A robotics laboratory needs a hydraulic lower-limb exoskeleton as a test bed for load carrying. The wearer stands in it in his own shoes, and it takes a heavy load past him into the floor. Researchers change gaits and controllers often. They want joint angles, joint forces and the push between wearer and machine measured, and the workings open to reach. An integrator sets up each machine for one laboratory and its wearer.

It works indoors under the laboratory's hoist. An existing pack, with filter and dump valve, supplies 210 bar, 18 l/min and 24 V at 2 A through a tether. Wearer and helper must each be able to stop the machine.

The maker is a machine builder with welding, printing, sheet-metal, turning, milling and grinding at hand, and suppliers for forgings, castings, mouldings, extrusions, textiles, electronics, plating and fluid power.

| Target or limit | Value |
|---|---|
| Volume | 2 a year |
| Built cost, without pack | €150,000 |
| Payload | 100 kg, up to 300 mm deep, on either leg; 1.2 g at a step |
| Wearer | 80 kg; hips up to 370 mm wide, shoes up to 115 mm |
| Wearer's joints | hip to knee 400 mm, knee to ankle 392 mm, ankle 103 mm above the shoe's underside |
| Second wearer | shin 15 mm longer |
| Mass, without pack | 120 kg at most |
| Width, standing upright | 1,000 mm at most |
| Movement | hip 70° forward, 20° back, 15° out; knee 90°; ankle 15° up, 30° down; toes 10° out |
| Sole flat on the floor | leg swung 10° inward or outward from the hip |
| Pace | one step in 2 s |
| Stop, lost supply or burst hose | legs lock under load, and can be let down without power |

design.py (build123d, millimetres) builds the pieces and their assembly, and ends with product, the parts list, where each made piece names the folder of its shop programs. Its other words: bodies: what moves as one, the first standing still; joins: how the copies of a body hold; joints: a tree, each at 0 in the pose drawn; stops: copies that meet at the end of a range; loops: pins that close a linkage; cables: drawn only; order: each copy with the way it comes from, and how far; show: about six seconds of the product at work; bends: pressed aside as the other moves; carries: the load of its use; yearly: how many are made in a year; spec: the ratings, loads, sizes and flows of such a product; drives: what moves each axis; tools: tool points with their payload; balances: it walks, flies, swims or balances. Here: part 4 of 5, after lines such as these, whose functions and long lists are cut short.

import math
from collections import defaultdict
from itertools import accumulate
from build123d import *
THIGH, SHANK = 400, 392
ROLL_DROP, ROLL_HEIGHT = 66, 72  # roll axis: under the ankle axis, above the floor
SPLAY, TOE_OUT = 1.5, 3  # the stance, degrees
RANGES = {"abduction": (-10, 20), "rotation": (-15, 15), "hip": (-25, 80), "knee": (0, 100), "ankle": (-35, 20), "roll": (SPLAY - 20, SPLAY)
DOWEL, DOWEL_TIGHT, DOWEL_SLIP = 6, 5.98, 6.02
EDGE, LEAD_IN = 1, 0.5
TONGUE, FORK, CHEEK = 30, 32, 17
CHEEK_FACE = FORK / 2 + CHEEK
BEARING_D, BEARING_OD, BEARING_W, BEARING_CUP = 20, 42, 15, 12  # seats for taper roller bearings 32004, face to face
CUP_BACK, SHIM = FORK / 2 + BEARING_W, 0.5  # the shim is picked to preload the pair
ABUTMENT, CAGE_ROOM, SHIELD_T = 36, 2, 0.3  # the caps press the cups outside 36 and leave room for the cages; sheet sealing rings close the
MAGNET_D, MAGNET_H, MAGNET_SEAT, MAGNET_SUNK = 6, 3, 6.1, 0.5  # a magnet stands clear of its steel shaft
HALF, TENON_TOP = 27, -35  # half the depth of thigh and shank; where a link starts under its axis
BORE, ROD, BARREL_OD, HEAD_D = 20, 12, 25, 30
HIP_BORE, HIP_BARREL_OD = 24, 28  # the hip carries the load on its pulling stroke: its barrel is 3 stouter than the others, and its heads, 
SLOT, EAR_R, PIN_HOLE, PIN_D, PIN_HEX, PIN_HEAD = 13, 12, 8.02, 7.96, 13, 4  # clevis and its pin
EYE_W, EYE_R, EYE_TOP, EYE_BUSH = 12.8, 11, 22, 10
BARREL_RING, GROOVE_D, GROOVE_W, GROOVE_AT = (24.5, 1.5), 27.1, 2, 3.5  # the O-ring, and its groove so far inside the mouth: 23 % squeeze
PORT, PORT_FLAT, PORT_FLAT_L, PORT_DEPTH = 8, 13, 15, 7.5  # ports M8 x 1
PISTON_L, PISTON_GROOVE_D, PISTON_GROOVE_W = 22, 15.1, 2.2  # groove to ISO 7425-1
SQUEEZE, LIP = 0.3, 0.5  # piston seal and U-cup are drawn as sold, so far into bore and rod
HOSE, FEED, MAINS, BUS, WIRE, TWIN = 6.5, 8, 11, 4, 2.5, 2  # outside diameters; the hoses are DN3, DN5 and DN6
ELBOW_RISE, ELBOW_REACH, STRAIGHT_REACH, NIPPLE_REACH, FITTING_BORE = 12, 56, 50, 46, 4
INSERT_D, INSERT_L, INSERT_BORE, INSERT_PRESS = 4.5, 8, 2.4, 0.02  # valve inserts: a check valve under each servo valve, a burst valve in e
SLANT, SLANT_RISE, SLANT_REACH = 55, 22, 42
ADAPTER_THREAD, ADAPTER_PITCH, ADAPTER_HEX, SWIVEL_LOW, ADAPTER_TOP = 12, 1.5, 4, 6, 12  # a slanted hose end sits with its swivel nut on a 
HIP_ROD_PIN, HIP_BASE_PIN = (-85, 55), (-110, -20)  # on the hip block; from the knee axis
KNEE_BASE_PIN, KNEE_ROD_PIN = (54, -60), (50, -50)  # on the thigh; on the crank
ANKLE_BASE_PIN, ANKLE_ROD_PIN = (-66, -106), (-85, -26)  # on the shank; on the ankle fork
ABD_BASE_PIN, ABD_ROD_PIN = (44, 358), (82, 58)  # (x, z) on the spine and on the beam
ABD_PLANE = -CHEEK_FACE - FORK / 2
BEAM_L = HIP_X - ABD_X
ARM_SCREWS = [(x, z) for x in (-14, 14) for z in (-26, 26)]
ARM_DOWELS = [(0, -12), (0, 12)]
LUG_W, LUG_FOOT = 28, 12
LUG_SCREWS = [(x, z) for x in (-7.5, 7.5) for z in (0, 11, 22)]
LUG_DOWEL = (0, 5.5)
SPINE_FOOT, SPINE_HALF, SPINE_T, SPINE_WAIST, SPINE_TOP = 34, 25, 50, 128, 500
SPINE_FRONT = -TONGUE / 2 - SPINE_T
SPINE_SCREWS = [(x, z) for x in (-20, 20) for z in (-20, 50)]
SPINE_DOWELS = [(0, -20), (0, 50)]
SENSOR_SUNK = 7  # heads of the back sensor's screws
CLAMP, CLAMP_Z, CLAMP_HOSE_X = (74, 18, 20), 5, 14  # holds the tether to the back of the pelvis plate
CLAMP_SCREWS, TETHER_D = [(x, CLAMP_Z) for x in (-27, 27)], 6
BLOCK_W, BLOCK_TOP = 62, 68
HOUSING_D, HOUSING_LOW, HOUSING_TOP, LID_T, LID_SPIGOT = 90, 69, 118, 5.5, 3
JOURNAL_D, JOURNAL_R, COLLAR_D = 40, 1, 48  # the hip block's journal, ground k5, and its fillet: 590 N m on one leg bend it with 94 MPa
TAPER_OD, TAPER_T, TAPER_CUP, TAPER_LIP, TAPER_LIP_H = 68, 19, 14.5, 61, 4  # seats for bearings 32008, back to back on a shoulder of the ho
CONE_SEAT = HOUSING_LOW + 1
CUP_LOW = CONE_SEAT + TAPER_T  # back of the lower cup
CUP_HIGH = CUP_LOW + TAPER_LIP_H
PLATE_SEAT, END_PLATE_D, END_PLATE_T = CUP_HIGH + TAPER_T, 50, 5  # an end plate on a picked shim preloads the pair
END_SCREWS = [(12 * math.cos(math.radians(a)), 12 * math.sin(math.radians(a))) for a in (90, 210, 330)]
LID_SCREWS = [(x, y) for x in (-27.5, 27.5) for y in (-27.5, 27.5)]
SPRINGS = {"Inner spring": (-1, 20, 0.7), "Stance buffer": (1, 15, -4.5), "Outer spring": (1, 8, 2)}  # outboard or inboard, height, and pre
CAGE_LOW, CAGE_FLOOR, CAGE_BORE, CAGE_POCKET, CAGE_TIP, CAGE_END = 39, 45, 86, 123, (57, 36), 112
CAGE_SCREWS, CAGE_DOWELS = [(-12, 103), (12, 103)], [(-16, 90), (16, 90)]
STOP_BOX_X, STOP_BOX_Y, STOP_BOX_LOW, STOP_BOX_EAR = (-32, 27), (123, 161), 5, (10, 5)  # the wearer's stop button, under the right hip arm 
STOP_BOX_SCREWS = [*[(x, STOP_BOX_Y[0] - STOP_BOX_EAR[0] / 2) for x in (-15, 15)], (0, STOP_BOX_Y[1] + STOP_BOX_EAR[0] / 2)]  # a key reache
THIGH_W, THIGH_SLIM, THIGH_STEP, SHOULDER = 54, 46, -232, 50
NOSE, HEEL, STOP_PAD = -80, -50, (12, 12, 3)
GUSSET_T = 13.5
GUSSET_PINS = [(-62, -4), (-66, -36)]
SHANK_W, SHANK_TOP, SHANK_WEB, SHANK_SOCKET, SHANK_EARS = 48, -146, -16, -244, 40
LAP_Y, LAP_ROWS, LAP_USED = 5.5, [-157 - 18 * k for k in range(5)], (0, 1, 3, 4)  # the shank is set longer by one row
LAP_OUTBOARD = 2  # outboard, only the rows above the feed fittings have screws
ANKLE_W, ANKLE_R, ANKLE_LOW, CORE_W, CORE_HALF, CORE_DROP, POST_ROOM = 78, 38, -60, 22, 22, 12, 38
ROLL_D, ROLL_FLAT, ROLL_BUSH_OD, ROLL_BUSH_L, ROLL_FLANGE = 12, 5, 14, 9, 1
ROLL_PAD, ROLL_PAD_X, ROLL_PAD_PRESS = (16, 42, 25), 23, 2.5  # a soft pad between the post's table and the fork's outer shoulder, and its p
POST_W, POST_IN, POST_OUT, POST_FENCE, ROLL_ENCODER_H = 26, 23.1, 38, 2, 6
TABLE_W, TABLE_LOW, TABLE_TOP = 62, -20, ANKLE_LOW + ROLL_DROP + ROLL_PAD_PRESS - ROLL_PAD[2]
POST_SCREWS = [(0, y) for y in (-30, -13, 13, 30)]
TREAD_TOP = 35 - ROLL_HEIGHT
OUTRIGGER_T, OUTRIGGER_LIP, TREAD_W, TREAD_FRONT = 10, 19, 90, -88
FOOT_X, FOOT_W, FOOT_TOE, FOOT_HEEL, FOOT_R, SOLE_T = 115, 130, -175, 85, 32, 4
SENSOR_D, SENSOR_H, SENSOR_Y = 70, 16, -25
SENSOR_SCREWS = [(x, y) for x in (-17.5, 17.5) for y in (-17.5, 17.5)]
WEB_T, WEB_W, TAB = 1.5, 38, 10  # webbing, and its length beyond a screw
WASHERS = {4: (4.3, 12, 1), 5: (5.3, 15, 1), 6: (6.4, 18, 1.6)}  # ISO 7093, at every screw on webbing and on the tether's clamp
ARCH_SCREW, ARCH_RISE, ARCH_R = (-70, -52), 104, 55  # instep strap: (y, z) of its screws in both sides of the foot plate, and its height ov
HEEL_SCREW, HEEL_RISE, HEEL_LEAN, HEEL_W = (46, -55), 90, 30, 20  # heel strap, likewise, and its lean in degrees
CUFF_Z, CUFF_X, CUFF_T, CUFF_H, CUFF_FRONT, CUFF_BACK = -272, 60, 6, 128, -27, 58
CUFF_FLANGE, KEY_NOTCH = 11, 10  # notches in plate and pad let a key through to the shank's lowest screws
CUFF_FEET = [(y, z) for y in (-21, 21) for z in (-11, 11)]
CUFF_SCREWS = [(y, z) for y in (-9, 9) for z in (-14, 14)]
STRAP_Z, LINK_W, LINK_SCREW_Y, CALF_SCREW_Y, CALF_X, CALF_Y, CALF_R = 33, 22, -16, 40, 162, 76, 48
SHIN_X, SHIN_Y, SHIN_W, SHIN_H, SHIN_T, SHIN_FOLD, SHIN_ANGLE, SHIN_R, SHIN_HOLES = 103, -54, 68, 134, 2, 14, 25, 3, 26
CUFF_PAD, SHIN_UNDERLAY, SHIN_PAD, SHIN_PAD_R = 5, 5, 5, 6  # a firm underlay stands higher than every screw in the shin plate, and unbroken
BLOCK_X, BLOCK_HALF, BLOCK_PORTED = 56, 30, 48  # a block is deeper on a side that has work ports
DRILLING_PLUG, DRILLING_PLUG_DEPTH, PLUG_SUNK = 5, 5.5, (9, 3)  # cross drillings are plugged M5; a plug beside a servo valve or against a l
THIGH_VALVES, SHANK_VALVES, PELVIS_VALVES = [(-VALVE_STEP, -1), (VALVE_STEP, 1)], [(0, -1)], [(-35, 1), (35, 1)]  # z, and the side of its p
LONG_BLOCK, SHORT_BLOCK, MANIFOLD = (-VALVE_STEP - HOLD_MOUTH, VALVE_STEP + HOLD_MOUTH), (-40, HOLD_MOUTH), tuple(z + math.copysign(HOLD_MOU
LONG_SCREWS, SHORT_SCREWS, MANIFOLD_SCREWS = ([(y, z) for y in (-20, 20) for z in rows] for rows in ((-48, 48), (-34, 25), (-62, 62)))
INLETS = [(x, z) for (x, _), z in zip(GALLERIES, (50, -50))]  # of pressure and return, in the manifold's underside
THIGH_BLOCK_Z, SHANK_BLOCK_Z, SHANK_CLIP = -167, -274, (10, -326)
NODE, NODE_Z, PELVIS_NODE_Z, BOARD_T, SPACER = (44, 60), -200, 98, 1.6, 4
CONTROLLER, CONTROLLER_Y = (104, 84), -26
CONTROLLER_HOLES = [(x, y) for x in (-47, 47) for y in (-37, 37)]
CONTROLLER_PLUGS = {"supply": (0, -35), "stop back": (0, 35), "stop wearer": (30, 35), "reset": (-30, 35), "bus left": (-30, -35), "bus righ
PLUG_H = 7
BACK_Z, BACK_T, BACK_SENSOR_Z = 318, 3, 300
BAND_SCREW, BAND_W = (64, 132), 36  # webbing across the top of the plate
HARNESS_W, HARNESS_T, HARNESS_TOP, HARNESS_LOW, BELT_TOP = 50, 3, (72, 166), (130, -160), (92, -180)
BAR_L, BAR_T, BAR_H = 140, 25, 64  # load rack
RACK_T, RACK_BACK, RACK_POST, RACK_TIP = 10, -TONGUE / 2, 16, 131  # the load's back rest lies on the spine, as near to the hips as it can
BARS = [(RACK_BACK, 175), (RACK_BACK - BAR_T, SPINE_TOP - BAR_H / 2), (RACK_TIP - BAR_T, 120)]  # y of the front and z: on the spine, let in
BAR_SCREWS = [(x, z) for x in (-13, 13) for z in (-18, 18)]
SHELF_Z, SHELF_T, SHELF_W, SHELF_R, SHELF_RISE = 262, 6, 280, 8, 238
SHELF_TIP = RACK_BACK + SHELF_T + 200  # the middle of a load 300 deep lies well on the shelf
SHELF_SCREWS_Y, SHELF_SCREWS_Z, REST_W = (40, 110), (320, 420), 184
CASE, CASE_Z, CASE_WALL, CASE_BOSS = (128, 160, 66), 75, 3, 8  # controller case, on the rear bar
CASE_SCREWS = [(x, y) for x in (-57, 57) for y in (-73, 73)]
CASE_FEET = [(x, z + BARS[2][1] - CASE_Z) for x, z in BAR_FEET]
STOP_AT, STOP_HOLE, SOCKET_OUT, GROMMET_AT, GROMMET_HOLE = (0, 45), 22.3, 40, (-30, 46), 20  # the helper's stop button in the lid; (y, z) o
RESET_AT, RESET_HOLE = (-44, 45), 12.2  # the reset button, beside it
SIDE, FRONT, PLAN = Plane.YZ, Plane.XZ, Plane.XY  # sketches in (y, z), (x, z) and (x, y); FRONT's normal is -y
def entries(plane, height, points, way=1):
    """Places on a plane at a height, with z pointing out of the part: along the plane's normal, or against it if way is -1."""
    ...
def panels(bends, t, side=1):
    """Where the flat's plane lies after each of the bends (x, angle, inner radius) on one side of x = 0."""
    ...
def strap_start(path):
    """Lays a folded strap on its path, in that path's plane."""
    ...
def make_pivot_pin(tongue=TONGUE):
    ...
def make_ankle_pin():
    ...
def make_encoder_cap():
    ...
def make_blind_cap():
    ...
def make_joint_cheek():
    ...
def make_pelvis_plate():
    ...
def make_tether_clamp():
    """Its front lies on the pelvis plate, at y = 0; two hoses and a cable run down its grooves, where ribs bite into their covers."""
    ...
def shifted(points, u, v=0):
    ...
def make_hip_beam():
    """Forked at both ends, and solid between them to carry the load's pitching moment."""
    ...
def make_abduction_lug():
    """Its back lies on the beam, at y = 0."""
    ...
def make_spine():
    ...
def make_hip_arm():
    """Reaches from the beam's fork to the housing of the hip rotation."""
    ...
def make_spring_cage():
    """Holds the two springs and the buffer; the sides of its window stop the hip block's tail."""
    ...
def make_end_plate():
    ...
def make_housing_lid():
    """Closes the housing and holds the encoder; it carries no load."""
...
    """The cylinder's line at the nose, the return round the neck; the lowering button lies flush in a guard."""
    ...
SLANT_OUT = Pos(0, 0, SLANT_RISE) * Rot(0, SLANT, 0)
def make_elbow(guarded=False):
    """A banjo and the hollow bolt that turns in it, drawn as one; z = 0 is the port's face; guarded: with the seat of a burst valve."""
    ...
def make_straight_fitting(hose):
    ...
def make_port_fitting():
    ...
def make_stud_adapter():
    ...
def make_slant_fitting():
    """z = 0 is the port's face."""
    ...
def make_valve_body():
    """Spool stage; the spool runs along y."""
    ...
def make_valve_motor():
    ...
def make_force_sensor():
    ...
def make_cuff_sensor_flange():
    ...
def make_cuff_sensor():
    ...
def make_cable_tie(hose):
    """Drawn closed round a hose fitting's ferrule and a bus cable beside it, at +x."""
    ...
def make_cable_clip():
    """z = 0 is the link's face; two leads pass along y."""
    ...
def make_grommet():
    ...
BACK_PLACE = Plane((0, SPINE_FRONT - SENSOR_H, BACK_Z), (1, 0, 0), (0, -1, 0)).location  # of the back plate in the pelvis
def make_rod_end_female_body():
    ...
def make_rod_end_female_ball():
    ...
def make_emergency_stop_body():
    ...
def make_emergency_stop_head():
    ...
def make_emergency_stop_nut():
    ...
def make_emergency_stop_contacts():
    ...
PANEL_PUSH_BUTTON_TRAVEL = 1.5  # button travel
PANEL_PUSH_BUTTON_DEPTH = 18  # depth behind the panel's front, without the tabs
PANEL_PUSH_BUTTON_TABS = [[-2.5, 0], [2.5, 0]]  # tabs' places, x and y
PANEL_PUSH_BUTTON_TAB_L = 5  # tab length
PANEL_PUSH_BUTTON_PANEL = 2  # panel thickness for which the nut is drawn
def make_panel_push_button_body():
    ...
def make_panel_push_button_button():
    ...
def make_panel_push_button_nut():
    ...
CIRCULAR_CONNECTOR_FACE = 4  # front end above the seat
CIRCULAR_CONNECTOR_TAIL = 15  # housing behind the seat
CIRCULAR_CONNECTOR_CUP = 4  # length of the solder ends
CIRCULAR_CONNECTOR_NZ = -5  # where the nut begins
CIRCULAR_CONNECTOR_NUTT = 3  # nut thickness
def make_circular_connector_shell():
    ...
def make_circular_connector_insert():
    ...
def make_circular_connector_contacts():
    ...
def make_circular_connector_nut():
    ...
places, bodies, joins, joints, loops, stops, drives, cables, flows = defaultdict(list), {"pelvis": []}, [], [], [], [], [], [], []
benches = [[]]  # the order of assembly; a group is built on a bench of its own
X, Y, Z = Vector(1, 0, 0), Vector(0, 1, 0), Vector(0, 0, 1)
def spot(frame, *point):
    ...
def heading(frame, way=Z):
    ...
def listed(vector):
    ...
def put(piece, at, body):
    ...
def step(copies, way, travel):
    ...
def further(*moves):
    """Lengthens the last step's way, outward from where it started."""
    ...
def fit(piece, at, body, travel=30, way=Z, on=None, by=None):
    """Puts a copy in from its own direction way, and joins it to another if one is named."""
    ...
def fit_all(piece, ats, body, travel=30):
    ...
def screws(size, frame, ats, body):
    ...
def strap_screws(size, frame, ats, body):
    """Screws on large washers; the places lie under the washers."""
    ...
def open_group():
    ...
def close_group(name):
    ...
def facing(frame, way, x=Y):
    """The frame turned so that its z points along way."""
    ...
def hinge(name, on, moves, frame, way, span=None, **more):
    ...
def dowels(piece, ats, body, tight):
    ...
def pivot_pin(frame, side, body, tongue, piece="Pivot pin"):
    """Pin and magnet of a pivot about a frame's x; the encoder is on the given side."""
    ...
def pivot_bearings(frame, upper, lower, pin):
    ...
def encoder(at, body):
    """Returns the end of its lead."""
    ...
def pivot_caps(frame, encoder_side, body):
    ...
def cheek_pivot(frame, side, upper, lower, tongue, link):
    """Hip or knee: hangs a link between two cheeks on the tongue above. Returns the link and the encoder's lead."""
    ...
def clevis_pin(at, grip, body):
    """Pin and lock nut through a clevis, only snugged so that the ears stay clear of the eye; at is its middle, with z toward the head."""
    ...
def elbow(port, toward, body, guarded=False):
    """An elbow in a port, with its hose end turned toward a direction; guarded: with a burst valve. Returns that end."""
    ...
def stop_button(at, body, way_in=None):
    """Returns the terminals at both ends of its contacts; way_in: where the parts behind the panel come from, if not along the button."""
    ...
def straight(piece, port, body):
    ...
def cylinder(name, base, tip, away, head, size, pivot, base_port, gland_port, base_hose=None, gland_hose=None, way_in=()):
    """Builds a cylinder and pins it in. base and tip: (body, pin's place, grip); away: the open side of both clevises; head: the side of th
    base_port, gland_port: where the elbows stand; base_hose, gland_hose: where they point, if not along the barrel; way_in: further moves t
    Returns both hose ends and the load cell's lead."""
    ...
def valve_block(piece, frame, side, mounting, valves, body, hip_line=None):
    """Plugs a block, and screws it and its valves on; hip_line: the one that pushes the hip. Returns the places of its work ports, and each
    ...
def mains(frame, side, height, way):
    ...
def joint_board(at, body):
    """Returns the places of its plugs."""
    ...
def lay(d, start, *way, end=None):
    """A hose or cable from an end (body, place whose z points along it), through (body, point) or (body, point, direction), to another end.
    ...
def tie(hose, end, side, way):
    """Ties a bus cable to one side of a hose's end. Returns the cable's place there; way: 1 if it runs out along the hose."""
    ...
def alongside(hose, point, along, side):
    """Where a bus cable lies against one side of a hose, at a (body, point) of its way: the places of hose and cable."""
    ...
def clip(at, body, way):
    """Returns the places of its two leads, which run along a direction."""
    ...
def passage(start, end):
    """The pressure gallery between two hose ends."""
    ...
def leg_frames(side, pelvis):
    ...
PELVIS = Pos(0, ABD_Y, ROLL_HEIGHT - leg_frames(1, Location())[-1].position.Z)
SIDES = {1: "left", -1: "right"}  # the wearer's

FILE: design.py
def build_leg(s, pelvis_plate):
    """Returns the ends of the hoses and leads that reach the pelvis."""
    hand = SIDES[s]
    beam_b, hip_b, thigh_b, shank_b, ankle_b, foot_b = (f"{hand} {link}" for link in ("beam", "hip block", "thigh", "shank", "ankle fork", "foot"))
    beam, arm, hip, knee, shank, ankle, foot = leg_frames(s, PELVIS)
    out, front, upward = heading(hip, X * s), heading(hip, -Y), heading(hip)
    ends = {}

    # Abduction: the beam straddles the pelvis plate and holds the hip arm
    pivot, outward = beam * Rot(0, 0, -90), beam * Rot(0, 0, 90 - 90 * s)
    beam_copy = fit("Hip beam", outward, beam_b, 90, X)
    pivot_bearings(pivot, "pelvis", beam_b, pivot_pin(pivot, 1, "pelvis", pelvis_plate))
    arm_copy = fit("Hip arm", arm, beam_b, 55, X * s)
    dowels("Dowel 6x60", [outward * at for at in entries(FRONT, 30 * s, shifted(ARM_DOWELS, BEAM_L), -s)], beam_b, arm_copy)
    for way in (-1, 1):
        screws("Socket screw M8x30", outward, entries(FRONT, way * CHEEK_FACE, shifted(ARM_SCREWS, BEAM_L), way), beam_b)
    ends["abduction encoder"] = pivot_caps(pivot, 1, beam_b)
    lug = beam * Pos(s * ABD_ROD_PIN[0], -CHEEK_FACE, 0)
    dowels("Dowel 6x20", [lug * at for at in entries(FRONT, -10, [LUG_DOWEL])], beam_b, beam_copy)
    fit("Abduction lug", lug, beam_b, way=-Y)
    screws("Socket screw M6x25", lug, entries(FRONT, LUG_FOOT, LUG_SCREWS), beam_b)
    hinge(f"{hand} abduction", "pelvis", beam_b, beam, -Y * s, [v - SPLAY for v in RANGES["abduction"]])

    # Hip rotation: two taper roller bearings, back to back. Two springs of cellular polyurethane centre the block's tail with 1.5 N m a degree at most, so that the wearer turns the toes out to the stop with 19 N m.
    #   Turned in by 5 degrees, the tail meets a solid buffer of 15 N m a degree: it takes the 80 N m of leaning on one leg with the full load, at 12 % of its length. At the ends of the range the tail meets the steel cage.
    #   The bearings' load centres lie 34 apart: a tilting moment of 1230 N m with 4.3 kN puts 41 kN at most on one of them, whose static rating is 71 kN.
    #   The lower cone is pressed onto the journal at the bench, with the block on the anvil; the upper one goes on in the housing, and the end plate draws it home.
    low, high = arm * Pos(0, 0, CUP_LOW) * Rot(180, 0, 0), arm * Pos(0, 0, CUP_HIGH)
    open_group()
    block = fit("Hip block", hip, hip_b)
    fit("Rotation sealing ring", hip * Pos(0, 0, CONE_SEAT - SHIELD_T), hip_b, 45)
    step([put("Rotation bearing cup", low, beam_b), cone := put("Rotation bearing cone", low, hip_b)], upward, 45)
    joins.append([cone, block, "press"])
    close_group(hip_b)
    step([f"@{hip_b}"], -upward, 55)
    step([put("Rotation bearing cup", high, beam_b), put("Rotation bearing cone", high, hip_b)], upward, 30)
    end = hip * Pos(0, 0, PLATE_SEAT)
    fit("Rotation shim", end * Pos(0, 0, -SHIM), hip_b, 10)
    end_plate = fit("End plate", end, hip_b, 10)
    screws("Countersunk screw M6x16", end, entries(PLAN, END_PLATE_T, END_SCREWS), hip_b)
    fit("Encoder magnet", end * Pos(0, 0, END_PLATE_T - MAGNET_SUNK), hip_b, on=end_plate, by="glue")
    dowels("Dowel 6x20", [arm * at for at in entries(PLAN, HOUSING_LOW + 10, CAGE_DOWELS, -1)], beam_b, arm_copy)
    open_group()
    cage = fit("Spring cage", arm, beam_b)
    spring = lambda piece, on, rise=0: fit(piece, arm * Pos(0, 0, CAGE_FLOOR + rise) * Rot(0, 0, -s * SPRINGS[piece][0] * (SPRING_HEEL - spring_arc(piece) / 2)), beam_b, 26, Z, on, "glue")  # glued at its far end
    inner, buffer = spring("Inner spring", cage), spring("Stance buffer", cage)
    outer = spring("Outer spring", buffer, SPRINGS["Stance buffer"][1])
    close_group(f"{hand} springs")
    step([f"@{hand} springs"], -upward, 26)
    screws("Socket screw M8x45", arm, entries(PLAN, CAGE_LOW, CAGE_SCREWS, -1), beam_b)
    lid = arm * Pos(0, 0, HOUSING_TOP)
    fit("Housing lid", lid, beam_b, 16)
    screws("Countersunk screw M4x12", lid, entries(PLAN, LID_T, LID_SCREWS), beam_b)
    ends["rotation encoder"] = encoder(lid * Pos(0, 0, LID_T), beam_b)
    turn = [v - TOE_OUT for v in RANGES["rotation"]]
    hinge(f"{hand} rotation", beam_b, hip_b, hip * Pos(0, 0, CUP_LOW), Z * s, turn, holds_by=[inner, block])
    bent.extend([soft, block] for soft in (inner, buffer, outer))
    stops.extend({"joint": f"{hand} rotation", "at": at, "between": [block, cage]} for at in turn)
    if s < 0:
        open_group()
        fit("Stop box", arm, beam_b)
        fit("Grommet", arm * STOP_BOX_GROMMET, beam_b, 8)
        ends["stop"] = stop_button(arm * STOP_BOX_BUTTON, beam_b, upward * 60)
        close_group("wearer's stop")
        step(["@wearer's stop"], heading(arm, -X), 65)
        screws("Socket screw M4x12", arm, entries(PLAN, HOUSING_LOW - STOP_BOX_EAR[1], STOP_BOX_SCREWS, -1), beam_b)

    # Hip, knee and ankle
    thigh, hip_encoder = cheek_pivot(hip, s, hip_b, thigh_b, block, "Thigh")
    hinge(f"{hand} hip", hip_b, thigh_b, hip, -X, RANGES["hip"])
    fit("Knee stop", facing(knee * Pos(0, -HALF - STOP_PAD[2], HEEL + 1 + STOP_PAD[1] / 2), Y, X), thigh_b, 10, on=thigh, by="glue")
    for way in (-1, 1):
        fit("Knee gusset", knee * Pos(way * (SLOT + GUSSET_T) / 2, 0, 0), thigh_b, 20, X * way)
    for pin in GUSSET_PINS:
        clevis_pin(facing(knee * Pos(0, *pin), X * s), SHANK_EARS, thigh_b)
    _, knee_encoder = cheek_pivot(knee, s, thigh_b, shank_b, thigh, f"Knee crank {hand}")
    hinge(f"{hand} knee", thigh_b, shank_b, knee, X, RANGES["knee"])
    shank_copy = fit("Shank", shank, shank_b, 160, -Z)
    for way in (-1, 1):
        screws("Socket screw M8x20", shank, entries(SIDE, way * SHANK_W / 2, [(LAP_Y, LAP_ROWS[k]) for k in LAP_USED[:LAP_OUTBOARD if way == s else None]], way), shank_b)
    fork = fit("Ankle fork", ankle, ankle_b, 70, -Z)
    axle = shank * Pos(0, 0, -SHANK)
    pivot_bearings(axle, shank_b, ankle_b, pivot_pin(axle, -s, shank_b, shank_copy, "Ankle pin"))
    ankle_encoder = pivot_caps(ankle, -s, ankle_b)
    hinge(f"{hand} ankle", shank_b, ankle_b, ankle, -X, RANGES["ankle"])

    # Ankle roll: the sole lies inboard of the axis, so the load always turns it one way. The 226 N m of a flat sole under 200 kg rest on the post's steel ledge, with 15 MPa, and the leg stays as it stands.
    #   A pad of cellular polyurethane keeps the lifted foot on the ledge with 5 N m; the wearer rolls it off with 9 N m for 5 degrees, and with 22 N m to the horns.
    open_group()
    post = fit("Roll post", foot * Rot(0, 0, 90 - 90 * s), foot_b)
    for way in (-1, 1):
        fit("Roll bush", facing(foot * Pos(0, way * CORE_HALF + way * (POST_IN - CORE_HALF - ROLL_FLANGE), 0), Y * way, X), foot_b, 12, -Z, post, "press")
    pad = fit("Roll pad", foot * Pos(s * ROLL_PAD_X, 0, TABLE_TOP), foot_b, 30, on=post, by="glue")
    close_group(f"{hand} post")
    step([f"@{hand} post"], heading(foot, -Z), 30)
    roll = facing(ankle * Pos(0, 0, -ROLL_DROP), Y, -Z)
    pin = fit("Roll pin", roll, ankle_b, 75)
    fit("Set screw M6x6", facing(ankle * Pos(0, 0, -ROLL_DROP - ROLL_FLAT - 6), -Z), ankle_b, 34)
    fit("Encoder magnet", magnet := roll * Pos(0, 0, CORE_HALF + ROLL_BUSH_L - MAGNET_SUNK), ankle_b, 14, on=pin, by="glue")
    fit("Roll encoder", roll_encoder := magnet * Pos(0, 0, MAGNET_H + 0.5), foot_b, 10, on=post, by="glue")
    tilt = [v - SPLAY for v in RANGES["roll"]]
    hinge(f"{hand} roll", ankle_b, foot_b, foot, Y * s, tilt, holds_by=[pad, fork], after={f"{hand} hip": 45, f"{hand} knee": 60})
    bent.append([pad, fork])
    stops.extend({"joint": f"{hand} roll", "at": at, "between": [post, fork]} for at in tilt)

    # Foot: the machine and the shoe's heel stand on the outrigger, the forefoot and the straps on the plate. The sensor between them tells the phase of the step; the machine's own load is read from the rods' load cells
    open_group()
    fit(f"Outrigger {hand}", foot, foot_b)
    sensor = foot * Pos(-s * FOOT_X, SENSOR_Y, TREAD_TOP - OUTRIGGER_T - SENSOR_H)
    fit("Force sensor", sensor, foot_b, 10, -Z)
    screws("Countersunk screw M6x16", sensor, entries(PLAN, SENSOR_H + OUTRIGGER_T, SENSOR_SCREWS), foot_b)
    plate = fit(f"Foot plate {hand}", foot, foot_b, 35, -Z)
    screws("Countersunk screw M6x12", foot * Pos(-s * FOOT_X, SENSOR_Y, 0), entries(PLAN, SOLE_T - ROLL_HEIGHT, SENSOR_SCREWS, -1), foot_b)
    middle = foot * Pos(-s * FOOT_X, 0, 0)
    fit("Sole", middle * Pos(0, 0, -ROLL_HEIGHT) * Rot(0, 0, -90), foot_b, 25, -Z, plate, "glue")
    for piece, path, screw, lean in (("Instep strap", ARCH_PATH, ARCH_SCREW, 0), ("Instep flap", ARCH_FLAP_PATH, ARCH_SCREW, 0), ("Heel strap", HEEL_PATH, HEEL_SCREW, HEEL_LEAN)):
        at = middle * Pos(0, *screw) * Rot(-lean, 0, 0) * Rot(0, 0, 90 + 90 * s) * FRONT.location
        step([put(piece, at * strap_start(path), foot_b)], heading(at, Y), 60)
    for way in (-1, 1):
        strap_screws("Button screw M4x12", middle, entries(SIDE, way * (FOOT_W / 2 + WEB_T), [ARCH_SCREW, HEEL_SCREW], way), foot_b)
    close_group(foot_b)
    step([f"@{foot_b}"], heading(foot, -Z), 10)
    screws("Socket screw M8x20", foot, entries(PLAN, TREAD_TOP - OUTRIGGER_T, POST_SCREWS, -1), foot_b)

    # Valve blocks, fittings and boards
    upper, lower = hip * Pos(s * THIGH_W / 2, 0, THIGH_BLOCK_Z), shank * Pos(s * SHANK_W / 2, 0, SHANK_BLOCK_Z)
    ports, thigh_valves = valve_block(f"Thigh block {hand}", upper, s, LONG_SCREWS, THIGH_VALVES, thigh_b, hip_line=0)
    thigh_ports = [elbow(port, -upward, thigh_b) for port in ports]
    ends["mains"] = []
    for port in mains(upper, s, LONG_BLOCK[1], 1):
        at = Plane(port.position, out - front * 0.15, upward).location
        fit("Stud adapter", at, thigh_b, 20)
        ends["mains"].append((thigh_b, at * SLANT_OUT * Pos(0, 0, SLANT_REACH), fit("Slant fitting", at, thigh_b, ADAPTER_TOP - SWIVEL_LOW + 0.2)))
        further(out * 6, upward * 30, out * 40)  # past the cheek's screws
    feeds = [straight("Feed fitting", port, thigh_b) for port in mains(upper, s, LONG_BLOCK[0], -1)]
    passage(ends["mains"][0], feeds[0])
    ports, (shank_valve,) = valve_block(f"Shank block {hand}", lower, s, SHORT_SCREWS, SHANK_VALVES, shank_b)
    fit("Port fitting", ports[1], shank_b, 10)
    shank_ports = [elbow(ports[0], upward, shank_b), (shank_b, ports[1] * Pos(0, 0, NIPPLE_REACH))]
    inlets = [straight("Feed fitting", port, shank_b) for port in mains(lower, s, SHORT_BLOCK[1], 1)]
    top = joint_board(facing(hip * Pos(0, -HALF, NODE_Z), -Y, X * -s), thigh_b)  # the bus plugs lie outboard
    under = joint_board(facing(lower * Pos(s * BLOCK_X / 2, 0, SHORT_BLOCK[0]), -Z, X * -s), shank_b)
    by_height = lambda *names: [top[name] for name in names[::-s]]  # from the top down
    by_depth = lambda *names: [under[name] for name in names[::s]]  # from the back forward

    # Shin cuff
    cuff = shank * Pos(0, 0, CUFF_Z) * Rot(0, 90 + 90 * s, 0)
    foot_of = facing(cuff * Pos(SHANK_W / 2, 0, 0), X)
    step([put("Cuff sensor flange", foot_of, shank_b), put("Cuff sensor", foot_of, shank_b)], heading(foot_of), 20)
    screws("Socket screw M5x20", foot_of, entries(PLAN, CUFF_FLANGE, CUFF_FEET), shank_b)
    open_group()
    side_plate = facing(cuff * Pos(CUFF_X, 0, 0), X)
    plate = fit("Cuff plate", side_plate, shank_b)
    for z in (-STRAP_Z, STRAP_Z):
        fit("Shin link", cuff * Pos(0, 0, z) * strap_start(LINK_PATH), shank_b, 20, Z)
    shin = cuff * SHIN_PLACE
    shin_plate = put("Shin plate", shin, shank_b)
    step([shin_plate], heading(shin, -Z), 20)
    for z in (-STRAP_Z, STRAP_Z):
        for piece, path in (("Calf strap", CALF_PATH), ("Calf flap", CALF_FLAP_PATH)):
            fit(piece, cuff * Pos(0, 0, z) * strap_start(path), shank_b, 60, Y * math.copysign(1, z) * -1)
    strap_screws("Button screw M4x8", side_plate, entries(PLAN, -WEB_T, CUFF_STRAP_HOLES, -1), shank_b)
    for way in (-1, 1):
        facet = shin * panels(SHIN_BENDS, SHIN_T, way)[1]
        strapped, spare = ([(x, y) for x, y in SHIN_SCREWS if x * way > 0 and bool(y) == used] for used in (True, False))
        if way > 0:  # the calf straps lie on the plate, the links under it
            strap_screws("Button screw M4x8", facet, entries(PLAN, -WEB_T, strapped, -1), shank_b)
        else:  # the links' screws point away from the shin
            strap_screws("Button screw M4x8", facet, entries(PLAN, SHIN_T + WEB_T, strapped), shank_b)
            fit_all("Dome nut M4", [facet * at for at in entries(PLAN, 0, strapped, -1)], shank_b, 8)
        screws("Button screw M4x6", facet, entries(PLAN, 0, spare, -1), shank_b)
        fit_all("Nut M4", [facet * Pos(*p, SHIN_T) for p in strapped * (way > 0) + spare], shank_b, 8)
    underlay = fit("Shin underlay", shin * Pos(0, 0, SHIN_T), shank_b, 12, on=shin_plate, by="glue")
    fit("Shin pad", shin * Pos(0, 0, SHIN_T + SHIN_UNDERLAY), shank_b, 12, on=underlay, by="glue")
    close_group(f"{hand} cuff")
    step([f"@{hand} cuff"], -out, 20)
    screws("Countersunk screw M4x12", side_plate, entries(PLAN, CUFF_T, CUFF_SCREWS), shank_b)
    fit("Cuff pad", side_plate * Pos(0, 0, CUFF_T), shank_b, 10, on=plate, by="glue")

    # Cylinders
    hip_base, hip_gland, hip_cell = cylinder(f"{hand} hip", (thigh_b, spot(knee, 0, *HIP_BASE_PIN), SHANK_EARS), (hip_b, spot(hip, 0, *HIP_ROD_PIN), BLOCK_W), front, out, "long", hip, out, out + front * 0.6)
    knee_base, knee_gland, knee_cell = cylinder(f"{hand} knee", (thigh_b, spot(hip, 0, *KNEE_BASE_PIN), FORK), (shank_b, spot(knee, 0, *KNEE_ROD_PIN), FORK), -front, out, "medium", knee, out, -front, -front - upward)
    ankle_base, ankle_gland, ankle_cell = cylinder(f"{hand} ankle", (shank_b, spot(shank, 0, *ANKLE_BASE_PIN), SHANK_EARS), (ankle_b, spot(ankle, 0, *ANKLE_ROD_PIN), ANKLE_W), front, out, "short", ankle, front, out + front * 0.6)

    # Hoses
    T = lambda x, y, z: (thigh_b, spot(hip, s * x, y, z))
    S = lambda x, y, z: (shank_b, spot(shank, s * x, y, z))
    A = lambda x, y, z: (ankle_b, spot(ankle, s * x, y, z))
    F = lambda x, y, z: (foot_b, spot(foot, s * x, y, z))
    lay(HOSE, thigh_ports[0], T(48, -64, -256), T(30, -84, -280), end=hip_base)
    lay(HOSE, thigh_ports[1], T(68, -68, -262), T(48, -96, -292), end=hip_gland)
    lay(HOSE, thigh_ports[2], T(36, 82, -246), T(32, 116, -228), T(28, 122, -180), end=knee_base)
    lay(HOSE, thigh_ports[3], T(62, 82, -248), T(66, 112, -232), T(62, 112, -190), T(46, 100, -160), T(18, 87, -162), end=knee_gland)
    lay(HOSE, shank_ports[0], S(52, -57, -190), S(45, -60, -166), S(31, -72, -160), S(23, -84, -178), end=ankle_gland)
    lay(HOSE, shank_ports[1], S(60, -122, -288), S(30, -128, -268), S(6, -108, -236), end=ankle_base)
    slack = 10 * s  # the loops past the left knee hang wider
    feed, beside = alongside(FEED, T(72 + slack, 62, -430), -upward, out)
    lay(FEED, feeds[0], T(74 + slack, 40, -350), feed, S(82 + slack / 2, 40, -120), end=inlets[0])
    lay(FEED, feeds[1], T(63 + slack / 2, 20, -345), T(64 + slack / 2, 44, -430), S(70 + slack / 2, 22, -120), end=inlets[1])

    # Leads of the thigh board: two valves, two load cells, the encoders of hip and knee
    (bus_in, bus_middle, bus_out), (valve_high, valve_low) = by_height("bus in", "bus out", "bus spur"), by_height("valve 1", "valve 2")
    cell_high, encoder_high, encoder_low, cell_low = by_height("cell 1", "encoder 1", "encoder 2", "cell 2")
    lay(WIRE, thigh_valves[1], T(112, 24, -122), T(104, 0, -102), T(84, -42, -104), T(44, -60, -120), T(8, -60, -152), end=valve_high)
    lay(WIRE, thigh_valves[0], T(112, 24, -212), T(104, 0, -250), T(80, -26, -268), T(30, -44, -262), T(6, -56, -238), end=valve_low)
    inboard = lambda y, z: facing(hip * Pos(-s * THIGH_W / 2, y, THIGH_BLOCK_Z + z), X * -s, Y * -math.copysign(1, y))  # the valve block's spare holes
    high, low = clip(inboard(*LONG_SCREWS[1]), thigh_b, -upward), clip(inboard(*LONG_SCREWS[2]), thigh_b, upward)
    lay(WIRE, hip_cell, T(38, -88, -16), T(36, -82, -70), T(6, -66, -94), T(-26, -48, -88), T(-35, -22, -94), high[0], T(-32, -16, -146), T(-28, -44, -158), T(-22, -56, -172), end=cell_high)
    lay(WIRE, hip_encoder, T(-52, 0, -18), T(-44, -4, -84), high[1], T(-35, -12, -152), T(-39, -41, -177), T(-28, -53, -190), end=encoder_high)
    lay(WIRE, knee_cell, T(30, 58, -398), T(26, 84, -366), T(-16, 82, -330), T(-34, 34, -280), low[0], T(-34, 2, -196), T(-37, -22, -199), T(-40, -48, -216), T(-26, -52, -219), end=cell_low)
    lay(WIRE, knee_encoder, T(-54, 0, -382), T(-48, 4, -330), T(-34, 8, -264), low[1], T(-34, 0, -198), T(-42, -26, -202), T(-38, -51, -205), T(-25, -54, -205), end=encoder_low)
    ends["bus"] = bus_in, T(22, -62, -170), T(42, -66, -140), T(60, -52, -98), T(74, -16, -86), tie(MAINS, ends["mains"][0], front, -1)

    # Leads of the shank board: one valve, one load cell, the encoders of ankle and roll, the force sensors of cuff and foot
    (bus_back, bus_middle, bus_front), (valve_back, _) = by_depth("bus in", "bus out", "bus spur"), by_depth("valve 1", "valve 2")
    _, encoder_back, encoder_front, cell_front = by_depth("cell 1", "encoder 1", "encoder 2", "cell 2")
    lay(BUS, bus_out, T(26, -66, -212), T(56, -76, -212), T(88, -62, -216), T(90, -12, -232), tie(FEED, feeds[0], out, 1), T(96 + 2 * slack, 26, -350), beside, S(112 + 2 * slack, 44, -100), tie(FEED, inlets[0], out, -1),
        S(82, 22, -224), S(90, 50, -243), S(82, 53, -326), S(75, 32, -347), end=bus_back)
    lay(WIRE, shank_valve, S(108, 26, -294), S(90, 38, -330), S(62, 34, -342), end=valve_back)
    lay(WIRE, ankle_cell, S(32, -82, -384), S(60, -62, -384), S(52, -36, -356), end=cell_front)
    held, _ = clip(facing(shank * Pos(-s * SHANK_W / 2, *SHANK_CLIP), X * -s), shank_b, upward)
    lay(WIRE, ankle_encoder, A(-52, 6, 14), S(-38, 16, -352), held, S(-24, 30, -306), S(0, 40, -306), S(16, 38, -330), S(32, 20, -346), end=encoder_back)
    lay(WIRE, (foot_b, roll_encoder * Pos(0, 0, ROLL_ENCODER_H)), A(10, 56, -56), A(44, 44, -10), A(52, 10, 26), S(40, -2, -346), end=encoder_front)
    lay(BUS, (shank_b, facing(foot_of * Pos(15, 0, 24), X)), S(-44, 34, -274), S(-10, 46, -290), S(30, 52, -336), S(60, 20, -356), end=bus_middle)
    lay(BUS, (foot_b, facing(sensor * Pos(s * SENSOR_D / 2, 0, 11.5), X * s)), F(-44, SENSOR_Y, -52), F(-30, -46, -50), F(-6, -60, -38), A(40, -52, -70), A(56, -34, -30), S(64, -20, -362), end=bus_front)
    return ends

def build_back(legs):
    """Abduction cylinders, back plate, manifold, controller and rack."""
    P = lambda x, y, z: ("pelvis", spot(PELVIS, x, y, z))
    board = joint_board(facing(PELVIS * Pos(0, SPINE_FRONT, PELVIS_NODE_Z), -Y, Z), "pelvis")
    sensor = facing(PELVIS * Pos(0, SPINE_FRONT, BACK_SENSOR_Z), -Y, X)
    fit("Force sensor", sensor, "pelvis", 10)
    screws("Socket screw M6x50", sensor, entries(PLAN, SENSOR_SUNK - SPINE_T, SENSOR_SCREWS, -1), "pelvis")

    for y, z in BARS[:2]:
        bar = PELVIS * Pos(0, y, z)
        fit("Rack bar", bar, "pelvis", way=Y)
        screws("Socket screw M8x30", bar, entries(FRONT, 10 - BAR_T, BAR_SCREWS, -1), "pelvis")
    manifold = facing(PELVIS * Pos(0, BARS[0][0] + BAR_T, BARS[0][1]), X)
    ports, valves = valve_block("Manifold", manifold, 1, MANIFOLD_SCREWS, PELVIS_VALVES, "pelvis")
    ports = [elbow(port, X * math.copysign(1, port.position.X), "pelvis") for port in ports]
    outlets = {s: [straight("Mains fitting", port, "pelvis") for port in mains(manifold, 1, s * MANIFOLD[1], s)] for s in SIDES}
    inlets = [straight("Mains fitting", manifold * at, "pelvis") for at in entries(FRONT, BLOCK_HALF, INLETS)]
    for s in SIDES:
        passage(inlets[0], outlets[s][0])
    clamp = PELVIS * Pos(0, TONGUE / 2, 0)
    fit("Tether clamp", clamp, "pelvis", 15, Y)
    strap_screws("Socket screw M6x30", clamp, entries(FRONT, -CLAMP[1], CLAMP_SCREWS, -1), "pelvis")

    for s in SIDES:
        fit("Rack side", facing(PELVIS * Pos(s * (BAR_L + RACK_T) / 2 - RACK_T / 2, 0, 0), X), "pelvis", 60, Z * s)
        if s > 0:
            fit("Rack bar", PELVIS * Pos(0, *BARS[2]), "pelvis", way=Y)
        screws("Socket screw M8x25", PELVIS, entries(SIDE, s * (BAR_L / 2 + RACK_T), RACK_SCREWS, s), "pelvis")
    rams = {}
    for s in SIDES:
        beam, away = leg_frames(s, PELVIS)[0], X * s
        rams[s] = cylinder(f"{SIDES[s]} abduction", ("pelvis", spot(PELVIS, s * ABD_BASE_PIN[0], ABD_PLANE, ABD_BASE_PIN[1]), FORK), (f"{SIDES[s]} beam", spot(beam, s * ABD_ROD_PIN[0], ABD_PLANE, ABD_ROD_PIN[1]), FORK),
                           away, -Y, "short", beam, away, away, gland_hose=Y, way_in=(Y * -70, Z * 200))

    case = facing(PELVIS * Pos(0, RACK_TIP, CASE_Z), Y, -X)
    fit("Controller case", case, "pelvis")
    screws("Socket screw M4x12", case, entries(PLAN, CASE_WALL, CASE_FEET), "pelvis")
    deck = case * Pos(0, CONTROLLER_Y, CASE_WALL + CASE_BOSS)
    fit("Controller board", deck, "pelvis", 70)
    screws("Tapping screw 2.9x9.5", deck, entries(PLAN, BOARD_T, CONTROLLER_HOLES), "pelvis")
    plugs = {name: ("pelvis", deck * Pos(*p, BOARD_T + PLUG_H)) for name, p in CONTROLLER_PLUGS.items()}
    socket = case * entries(FRONT, CASE[1] / 2, [(0, SOCKET_OUT)])[0]
    shell, insert, contacts = (put(f"Tether {part}", socket, "pelvis") for part in ("socket", "insert", "contacts"))
    step([shell, insert, contacts], heading(socket), 21)
    joins.append([insert, shell, "glue"])  # its maker moulds it in
    fit("Tether socket nut", socket * Pos(0, 0, -CASE_WALL - CIRCULAR_CONNECTOR_NZ - CIRCULAR_CONNECTOR_NUTT), "pelvis", 18, -Z)
    for way in (-1, 1):
        fit("Grommet", case * entries(SIDE, way * CASE[0] / 2, [GROMMET_AT], way)[0], "pelvis", 8)
    open_group()
    fit("Controller lid", case * Pos(0, 0, CASE[2]), "pelvis")
    terminals = stop_button(case * Pos(*STOP_AT, CASE[2] + CASE_WALL) * Rot(0, 0, 90), "pelvis")
    reset = case * Pos(*RESET_AT, CASE[2] + CASE_WALL)
    step([put("Reset button", reset, "pelvis"), put("Reset button cap", reset, "reset button")], Y, 26)
    joints.append({"name": "reset", "type": "slide", "on": "pelvis", "moves": "reset button", "at": listed(reset.position), "axis": listed(-Y), "range": [0, PANEL_PUSH_BUTTON_TRAVEL]})
    fit("Reset button nut", reset * Pos(0, 0, PANEL_PUSH_BUTTON_PANEL - CASE_WALL), "pelvis", 24, -Z)
    close_group("controller lid")
    step(["@controller lid"], Y, 50)
    screws("Tapping screw 2.9x9.5", case, entries(PLAN, CASE[2] + CASE_WALL, CASE_SCREWS), "pelvis")

    fit("Load shelf", facing(PELVIS * Pos(0, SHELF_TIP, SHELF_Z), Z, -Y), "pelvis", 20, Vector(-1, 0, 1).normalized())
    rails = [s * (BAR_L + RACK_T) / 2 for s in SIDES]
    screws("Button screw M6x12", PELVIS, entries(PLAN, SHELF_Z + SHELF_T, [(x, y) for x in rails for y in SHELF_SCREWS_Y]), "pelvis")
    screws("Button screw M6x12", PELVIS, entries(FRONT, -RACK_BACK - SHELF_T, [(x, z) for x in rails for z in SHELF_SCREWS_Z], -1), "pelvis")

    open_group()
    fit("Back plate", PELVIS * BACK_PLACE, "pelvis")
    fit("Harness band", PELVIS * BACK_PLACE * Pos(0, BAND_SCREW[1], BAND_KNEE.Z), "pelvis", 20)
    for s in SIDES:
        wing = PELVIS * BACK_PLACE * panels(BACK_BENDS, BACK_T, s)[-1]
        for piece, tabs in (("Waist belt", [BELT_TOP]), ("Shoulder strap", [HARNESS_TOP, HARNESS_LOW])):
            step([put(f"{piece} {SIDES[s]}", PELVIS, "pelvis")], heading(wing), 20)
            strap_screws("Button screw M5x14", wing, entries(PLAN, BACK_T + HARNESS_T, [(s * x, y) for x, y in tabs]), "pelvis")
        strap_screws("Button screw M5x14", wing, entries(PLAN, BACK_T + WEB_T, [(s * BAND_SCREW[0], BAND_SCREW[1])]), "pelvis")
        fit_all("Lock nut M5", [wing * at for at in entries(PLAN, 0, [(s * x, y) for x, y in (BELT_TOP, HARNESS_TOP, HARNESS_LOW, BAND_SCREW)], -1)], "pelvis", 12)
    close_group("harness")
    step(["@harness"], -Y, 20)
    screws("Button screw M6x10", sensor, entries(PLAN, SENSOR_H + BACK_T, SENSOR_SCREWS), "pelvis")

    wall, hole_y, hole_z = CASE[0] / 2, RACK_TIP + GROMMET_AT[1], CASE_Z + GROMMET_AT[0]
    grommet = lambda s, y, z: (*P(s * wall, hole_y + y, hole_z + z), X * s)
    for s, leg in legs.items():
        hand = SIDES[s]
        beam, arm, hip = leg_frames(s, PELVIS)[:3]
        M = lambda x, y, z: P(s * x, y, z)
        B = lambda x, y, z: (f"{hand} beam", spot(arm, s * x, y, z))
        base, gland, cell = rams[s]
        near, far = ports[1 + s:3 + s]
        number = 1 if s < 0 else 2
        lay(HOSE, near, M(108, 14, 236), M(124, -12, 240), M(120, -38, 254), end=base)
        lay(HOSE, far, M(110, 36, 230), end=gland)
        arc, beside = alongside(MAINS, B(110, 228, 170), Vector(s * 0.8, -0.35, -0.35), Vector(s, 1, 1))
        lay(MAINS, outlets[s][0], M(246, 56, 190), arc, B(164 - 12 * s, 160, 92), B(158 - 14 * s, 62, -8), end=leg["mains"][0])
        lay(MAINS, outlets[s][1], M(236, 34, 156), B(72, 224, 124), B(132 - 18 * s, 172, 56), B(140 - 14 * s, 114, 8), end=leg["mains"][1])
        lay(BUS, plugs[f"bus {hand}"], M(36, 174, 24), grommet(s, 3, -3), M(96, 172, 56), M(100, 126, 116), M(88, 82, 166), M(94, 63, 179), tie(MAINS, outlets[s][0], Y, 1),
            M(246, 68, 194), beside, B(178 - 12 * s, 158, 90), B(172 - 14 * s, 58, -16), *reversed(leg["bus"][1:]), end=leg["bus"][0])
        lay(WIRE, plugs[f"encoder {hand}"], M(47, 168, 54), grommet(s, -3, 3), M(86, 168, 66), M(104, 140, 150), M(120, 92, 226), M(156, 36, 236), B(-50, 190, 200), B(-6, 50, 160), end=leg["rotation encoder"])
        lay(WIRE, valves[(1 + s) // 2], M(46, 96, 204), M(61, 94, 186), M(62, 88, 146), M(68, 40, 128), M(54, -8, 124), M(44, -66, 120), M(36, -88, 104), end=board[f"valve {number}"])
        lay(WIRE, cell, M(146, -82, 100), M(104, -80, 70), M(64, -80, 98), M(34, -92, 116), end=board[f"cell {number}"])
        lay(WIRE, leg["abduction encoder"], M(76, -62, 6), M(40, -84, 44), M(16, -96, 92), end=board[f"encoder {number}"])
    M = P
    lay(BUS, plugs["bus pelvis"], M(48, 168, 37), grommet(1, -3, -3), M(86, 160, 42), M(84, 104, 60), M(56, 10, 82), M(50, -56, 84), M(48, -84, 80), M(24, -92, 76), end=board["bus spur"])
    lay(BUS, plugs["bus back"], M(-48, 168, 37), grommet(-1, -3, -3), M(-86, 160, 42), M(-84, 104, 64), M(-70, 24, 96), M(-46, -10, 108), M(-39, -32, 144), M(-36, -48, 190), M(-28, -70, 226), M(-7, -75, 242), end=("pelvis", facing(sensor * Pos(0, -SENSOR_D / 2, 8), -Y, X)))

    # Each stop button has two twin leads, to both ends of its contacts
    arm = leg_frames(-1, PELVIS)[1]
    B = lambda x, y, z: ("right beam", spot(arm, x, y, z))
    for k, near, far in zip((-1, 1), terminals, legs[-1]["stop"]):
        side = math.copysign(1, heading(near[1]).X)
        lay(TWIN, ("pelvis", plugs["stop back"][1] * Pos(-side * TWIN, 0, 0)), M(side * 12, 166, 88), M(side * 30, 164, 102), M(side * 31, 161, 114), end=near)
        inside = [B(13, 141, 6), B(21, 142, 26), (*B(21, 142, 58), heading(arm)), (*B(14, 139, 66), heading(arm, -X))] if k < 0 else [B(7, 146, 6)]
        lay(TWIN, ("pelvis", plugs["stop wearer"][1] * Pos(k * TWIN, 0, 0)), M(-34 - k * TWIN, 176, 74), grommet(-1, 3 + k * 1.1, 3 - k * 0.2), M(-84, 184 + k * 1.2, 46), M(-112, 176 + k * 1.2, 26), M(-150, 100, -20 + k * 1.4), B(44, 220, -56 + k * 1.1), B(12 - k * 2, 156, -28), *inside, end=far)
    for x, _ in PANEL_PUSH_BUTTON_TABS:
        tab = reset * Pos(x, 0, -PANEL_PUSH_BUTTON_DEPTH - PANEL_PUSH_BUTTON_TAB_L) * Rot(180, 0, 0)
        lay(TWIN / 2, ("pelvis", plugs["reset"][1] * Pos(x / 2, 0, 0)), M(37 - x, 163, 102), end=("pelvis", tab))
    lay(WIRE, plugs["supply"], M(4, 160, 15), M(14, 163, 28), M(12, 168, 42), M(1, 171, 36), end=("pelvis", socket * Pos(0, 0, -CIRCULAR_CONNECTOR_TAIL - CIRCULAR_CONNECTOR_CUP) * Rot(180, 0, 0)))

    # The tether goes down through its clamp; its couplings are at the pack
    floor = -PELVIS.position.Z
    loop = [M(0, 156, -42), M(0, 116, -36), M(0, 84, 20), M(0, 52, 46), M(0, 26, 38)]
    for d, start, way, x, gap in ((MAINS, inlets[0], [], CLAMP_HOSE_X, 14), (MAINS, inlets[1], [], -CLAMP_HOSE_X, 0), (TETHER_D, ("pelvis", socket * Pos(0, 0, CIRCULAR_CONNECTOR_FACE)), loop, 0, 32)):
        held = [(*M(x, TONGUE / 2 + d / 2, CLAMP_Z + end * CLAMP[2] / 2), -Z) for end in (1, -1)]
        lay(d, start, *way, *held, M(36 + x, 50 + gap, -110), M(130, 130 + gap, -290), M(175, 170 + gap, -600), M(150, 200 + gap, floor + 110), M(20, 240 + gap, floor + d / 2 + 6), M(-230, 330 + gap, floor + d / 2 + 1), M(-560, 420 + gap, floor + d / 2 + 1))


bent = []
benches[0].append({"put": [pelvis_plate := put("Pelvis plate", PELVIS, "pelvis")]})
dowels("Dowel 6x60", [PELVIS * at for at in entries(FRONT, -10, SPINE_DOWELS)], "pelvis", pelvis_plate)
fit("Spine", PELVIS, "pelvis", 50, -Y)
screws("Socket screw M8x70", PELVIS, entries(FRONT, -SPINE_FRONT, SPINE_SCREWS), "pelvis")
build_back({s: build_leg(s, pelvis_plate) for s in SIDES})


def copies(piece, shape):
    return [at * shape for at in places[piece]]


if __name__ == "__main__":
    assembly = Compound(children=[
        *copies("Pelvis plate", make_pelvis_plate()),  # Pelvis plate
        *copies("Spine", make_spine()),  # Spine
        *copies("Hip beam", make_hip_beam()),  # Hip beam
        *copies("Pivot pin", make_pivot_pin()),  # Pivot pin
        *copies("Hip arm", make_hip_arm()),  # Hip arm
        *copies("Blind cap", make_blind_cap()),  # Blind cap
        *copies("Encoder cap", make_encoder_cap()),  # Encoder cap
        *copies("Encoder", make_encoder()),  # Encoder
        *copies("Abduction lug", make_abduction_lug()),  # Abduction lug
        *copies("Spring cage", make_spring_cage()),  # Spring cage
        *copies("Outer spring", make_outer_spring()),  # Outer spring
        *copies("Inner spring", make_inner_spring()),  # Inner spring
        *copies("Stance buffer", make_stance_buffer()),  # Stance buffer
        *copies("Hip block", make_hip_block()),  # Hip block
        *copies("End plate", make_end_plate()),  # End plate
        *copies("Housing lid", make_housing_lid()),  # Housing lid
        *copies("Joint cheek", make_joint_cheek()),  # Joint cheek
        *copies("Thigh", make_thigh()),  # Thigh
        *copies("Knee stop", make_knee_stop()),  # Knee stop
        *copies("Knee gusset", make_knee_gusset()),  # Knee gusset
        *copies("Clevis pin 40", make_clevis_pin_40()),  # Clevis pin 40
        *copies("Knee crank left", make_knee_crank_left()),  # Knee crank left
        *copies("Shank", make_shank()),  # Shank
        *copies("Ankle fork", make_ankle_fork()),  # Ankle fork
        *copies("Ankle pin", make_ankle_pin()),  # Ankle pin
        *copies("Roll post", make_roll_post()),  # Roll post
        *copies("Roll bush", make_roll_bush()),  # Roll bush
        *copies("Roll pad", make_roll_pad()),  # Roll pad
        *copies("Outrigger left", make_outrigger_left()),  # Outrigger left
        *copies("Force sensor", make_force_sensor()),  # Force sensor
        *copies("Foot plate left", make_foot_plate_left()),  # Foot plate left
        *copies("Sole", make_sole()),  # Sole
        *copies("Instep strap", make_instep_strap()),  # Instep strap
        *copies("Instep flap", make_instep_flap()),  # Instep flap
        *copies("Heel strap", make_heel_strap()),  # Heel strap
        *copies("Roll pin", make_roll_pin()),  # Roll pin
        *copies("Thigh block left", make_thigh_block_left()),  # Thigh block left
        *copies("Slant fitting", make_slant_fitting()),  # Slant fitting
        *copies("Stud adapter", make_stud_adapter()),  # Stud adapter
        *copies("Shank block left", make_shank_block_left()),  # Shank block left
        *copies("Port fitting", make_port_fitting()),  # Port fitting
        *copies("Joint board", make_joint_board()),  # Joint board
        *copies("Cuff sensor flange", make_cuff_sensor_flange()),  # Cuff sensor flange
        *copies("Cuff sensor", make_cuff_sensor()),  # Cuff sensor
        *copies("Cuff plate", make_cuff_plate()),  # Cuff plate
        *copies("Shin link", make_shin_link()),  # Shin link
        *copies("Shin plate", make_shin_plate()),  # Shin plate
        *copies("Calf strap", make_calf_strap()),  # Calf strap
        *copies("Calf flap", make_calf_flap()),  # Calf flap
        *copies("Shin underlay", make_shin_underlay()),  # Shin underlay
        *copies("Shin pad", make_shin_pad()),  # Shin pad
        *copies("Cuff pad", make_cuff_pad()),  # Cuff pad
        *copies("Long rod", make_long_rod()),  # Long rod
        *copies("Piston", make_piston()),  # Piston
        *copies("Hip piston", make_hip_piston()),  # Hip piston
        *copies("Hip base cap", make_hip_base_cap()),  # Hip base cap
        *copies("Hip gland", make_hip_gland()),  # Hip gland
        *copies("Long barrel", make_long_barrel()),  # Long barrel
        *copies("Base cap", make_base_cap()),  # Base cap
        *copies("Base eye", make_base_eye()),  # Base eye
        *copies("Gland", make_gland()),  # Gland
        *copies("Rod seal", make_rod_seal()),  # Rod seal
        *copies("Gland nut", make_gland_nut()),  # Gland nut
        *copies("Wiper", make_wiper()),  # Wiper
        *copies("Load cell", make_load_cell()),  # Load cell
        *copies("Port plug", make_plug(PORT, 6, 12, 4)),  # Port plug
        *copies("Clevis pin 62", make_clevis_pin_62()),  # Clevis pin 62
        *copies("Short rod", make_short_rod()),  # Short rod
        *copies("Medium barrel", make_medium_barrel()),  # Medium barrel
        *copies("Clevis pin 32", make_clevis_pin_32()),  # Clevis pin 32
        *copies("Short barrel", make_short_barrel()),  # Short barrel
        *copies("Clevis pin 78", make_clevis_pin_78()),  # Clevis pin 78
        *copies("Cable clip", make_cable_clip()),  # Cable clip
        *copies("Knee crank right", make_knee_crank_right()),  # Knee crank right
        *copies("Outrigger right", make_outrigger_right()),  # Outrigger right
        *copies("Foot plate right", make_foot_plate_right()),  # Foot plate right
        *copies("Thigh block right", make_thigh_block_right()),  # Thigh block right
        *copies("Shank block right", make_shank_block_right()),  # Shank block right
        *copies("Rack bar", make_rack_bar()),  # Rack bar
        *copies("Manifold", make_manifold()),  # Manifold
        *copies("Rack side", make_rack_side()),  # Rack side
        *copies("Controller case", make_controller_case()),  # Controller case
        *copies("Controller board", make_controller_board()),  # Controller board
        *copies("Grommet", make_grommet()),  # Grommet
        *copies("Controller lid", make_controller_lid()),  # Controller lid
        *copies("Load shelf", make_load_shelf()),  # Load shelf
        *copies("Back plate", make_back_plate()),  # Back plate
        *copies("Harness band", make_harness_band()),  # Harness band
        *copies("Stop box", make_stop_box()),  # Stop box
        *copies("Tether clamp", make_tether_clamp()),  # Tether clamp
        *copies("Dowel 6x60", make_plain_pin(DOWEL, 60, 0.6)),  # Dowel 6x60
        *copies("Socket screw M8x70", make_screw("ISO4762", 8, 70)),  # Socket screw M8x70
        *copies("Encoder magnet", make_plain_pin(MAGNET_D, MAGNET_H, 0.2)),  # Encoder magnet
        *copies("Pivot bearing cone", make_taper_cone(BEARING_D, BEARING_OD, BEARING_CUP, BEARING_W, 0.6)),  # Pivot bearing cone
        *copies("Pivot bearing cup", make_taper_cup(BEARING_OD, BEARING_CUP)),  # Pivot bearing cup
        *copies("Socket screw M8x30", make_screw("ISO4762", 8, 30)),  # Socket screw M8x30
        *copies("Shim", make_ring(ABUTMENT, BEARING_OD - 0.1, SHIM)),  # Shim
        *copies("Pivot sealing ring", make_sealing_ring(BEARING_D + 0.1, BEARING_OD, BEARING_W - BEARING_CUP)),  # Pivot sealing ring
        *copies("Socket screw M4x12", make_screw("ISO4762", 4, 12)),  # Socket screw M4x12
        *copies("Socket screw M3x6", make_screw("ISO4762", 3, 6)),  # Socket screw M3x6
        *copies("Dowel 6x20", make_plain_pin(DOWEL, 20, 0.6)),  # Dowel 6x20
        *copies("Socket screw M6x25", make_screw("ISO4762", 6, 25)),  # Socket screw M6x25
        *copies("Rotation bearing cup", make_taper_cup(TAPER_OD, TAPER_CUP)),  # Rotation bearing cup
        *copies("Rotation bearing cone", make_taper_cone(JOURNAL_D, TAPER_OD, TAPER_CUP, TAPER_T, JOURNAL_R)),  # Rotation bearing cone
        *copies("Rotation sealing ring", make_sealing_ring(JOURNAL_D + 2 * JOURNAL_R, TAPER_OD, TAPER_T - TAPER_CUP)),  # Rotation sealing ring
        *copies("Rotation shim", make_ring(32, JOURNAL_D - 2 * EDGE, SHIM)),  # Rotation shim
        *copies("Socket screw M8x45", make_screw("ISO4762", 8, 45)),  # Socket screw M8x45
        *copies("Countersunk screw M4x12", make_screw("ISO10642", 4, 12)),  # Countersunk screw M4x12
        *copies("Lock nut M6", make_nut(6, 10, 5.2, 1.8)),  # Lock nut M6
        *copies("Socket screw M8x20", make_screw("ISO4762", 8, 20)),  # Socket screw M8x20
        *copies("Countersunk screw M6x16", make_screw("ISO10642", 6, 16)),  # Countersunk screw M6x16
        *copies("Countersunk screw M6x12", make_screw("ISO10642", 6, 12)),  # Countersunk screw M6x12
        *copies("Button screw M4x12", make_screw("ISO7380", 4, 12)),  # Button screw M4x12
        *copies("Set screw M6x6", make_screw("ISO4026", 6, 6)),  # Set screw M6x6
        *copies("Roll encoder", make_plain_pin(ROLL_BUSH_OD - 0.1, ROLL_ENCODER_H, 0.4)),  # Roll encoder
        *copies("Socket screw M5x65", make_screw("ISO4762", 5, 65)),  # Socket screw M5x65
        *copies("Valve O-ring", make_o_ring(4.5, 1)),  # Valve O-ring
        *copies("Servo valve", make_valve_body()),  # Servo valve
        *copies("Valve torque motor", make_valve_motor()),  # Valve torque motor
        *copies("Socket screw M4x30", make_screw("ISO4762", 4, 30)),  # Socket screw M4x30
        *copies("Elbow fitting", make_elbow()),  # Elbow fitting
        *copies("Holding valve", make_holding_valve()),  # Holding valve
        *copies("Relief valve", make_relief_valve()),  # Relief valve
        *copies("Hip relief valve", make_relief_valve()),  # Hip relief valve
        *copies("Check valve", make_ring(INSERT_BORE, INSERT_D, INSERT_L)),  # Check valve
        *copies("Cylinder elbow", make_elbow(guarded=True)),  # Cylinder elbow
        *copies("Burst valve", make_ring(INSERT_BORE, INSERT_D, INSERT_L)),  # Burst valve
        *copies("Drilling plug", make_plug(DRILLING_PLUG, 4, 8, 2.5)),  # Drilling plug
        *copies("Feed fitting", make_straight_fitting(FEED)),  # Feed fitting
        *copies("Board spacer", make_ring(3.2, 6, SPACER)),  # Board spacer
        *copies("Socket screw M3x12", make_screw("ISO4762", 3, 12)),  # Socket screw M3x12
        *copies("Socket screw M5x20", make_screw("ISO4762", 5, 20)),  # Socket screw M5x20
        *copies("Button screw M4x6", make_screw("ISO7380", 4, 6)),  # Button screw M4x6
        *copies("Button screw M4x8", make_screw("ISO7380", 4, 8)),  # Button screw M4x8
        *copies("Nut M4", make_nut(4, 7, 3.2)),  # Nut M4
        *copies("Dome nut M4", make_dome_nut()),  # Dome nut M4
        *copies("Large washer M4", make_ring(*WASHERS[4])),  # Large washer M4
        *copies("Large washer M5", make_ring(*WASHERS[5])),  # Large washer M5
        *copies("Large washer M6", make_ring(*WASHERS[6])),  # Large washer M6
        *copies("Piston seal", make_ring(PISTON_GROOVE_D, BORE + 2 * SQUEEZE, PISTON_GROOVE_W)),  # Piston seal
        *copies("Hip piston seal", make_ring(PISTON_GROOVE_D + HIP_BORE - BORE, HIP_BORE + 2 * SQUEEZE, PISTON_GROOVE_W)),  # Hip piston seal
        *copies("Eye bush", make_ring(8, EYE_BUSH, 12)),  # Eye bush
        *copies("Barrel O-ring", make_o_ring(*BARREL_RING)),  # Barrel O-ring
        *copies("Hip barrel O-ring", make_o_ring(BARREL_RING[0] + HIP_BORE - BORE, BARREL_RING[1])),  # Hip barrel O-ring
        *copies("Rod end", make_rod_end_female_body()),  # Rod end
        *copies("Rod end ball", make_rod_end_female_ball()),  # Rod end ball
        *copies("Button screw M5x10", make_screw("ISO7380", 5, 10)),  # Button screw M5x10
        *copies("Mains tie", make_cable_tie(MAINS)),  # Mains tie
        *copies("Feed tie", make_cable_tie(FEED)),  # Feed tie
        *copies("Socket screw M6x50", make_screw("ISO4762", 6, 50)),  # Socket screw M6x50
        *copies("Mains fitting", make_straight_fitting(MAINS)),  # Mains fitting
        *copies("Tapping screw 2.9x9.5", make_screw("TAPPING", 2.9, 9.5)),  # Tapping screw 2.9x9.5
        *copies("Stop button", make_emergency_stop_body()),  # Stop button
        *copies("Stop button head", make_emergency_stop_head()),  # Stop button head
        *copies("Stop button nut", make_emergency_stop_nut()),  # Stop button nut
        *copies("Stop contacts", make_emergency_stop_contacts()),  # Stop contacts
        *copies("Reset button", make_panel_push_button_body()),  # Reset button
        *copies("Reset button cap", make_panel_push_button_button()),  # Reset button cap
        *copies("Reset button nut", make_panel_push_button_nut()),  # Reset button nut
        *copies("Tether socket", make_circular_connector_shell()),  # Tether socket
        *copies("Tether insert", make_circular_connector_insert()),  # Tether insert
        *copies("Tether contacts", make_circular_connector_contacts()),  # Tether contacts
        *copies("Tether socket nut", make_circular_connector_nut()),  # Tether socket nut
        *copies("Socket screw M6x30", make_screw("ISO4762", 6, 30)),  # Socket screw M6x30
        *copies("Socket screw M8x25", make_screw("ISO4762", 8, 25)),  # Socket screw M8x25
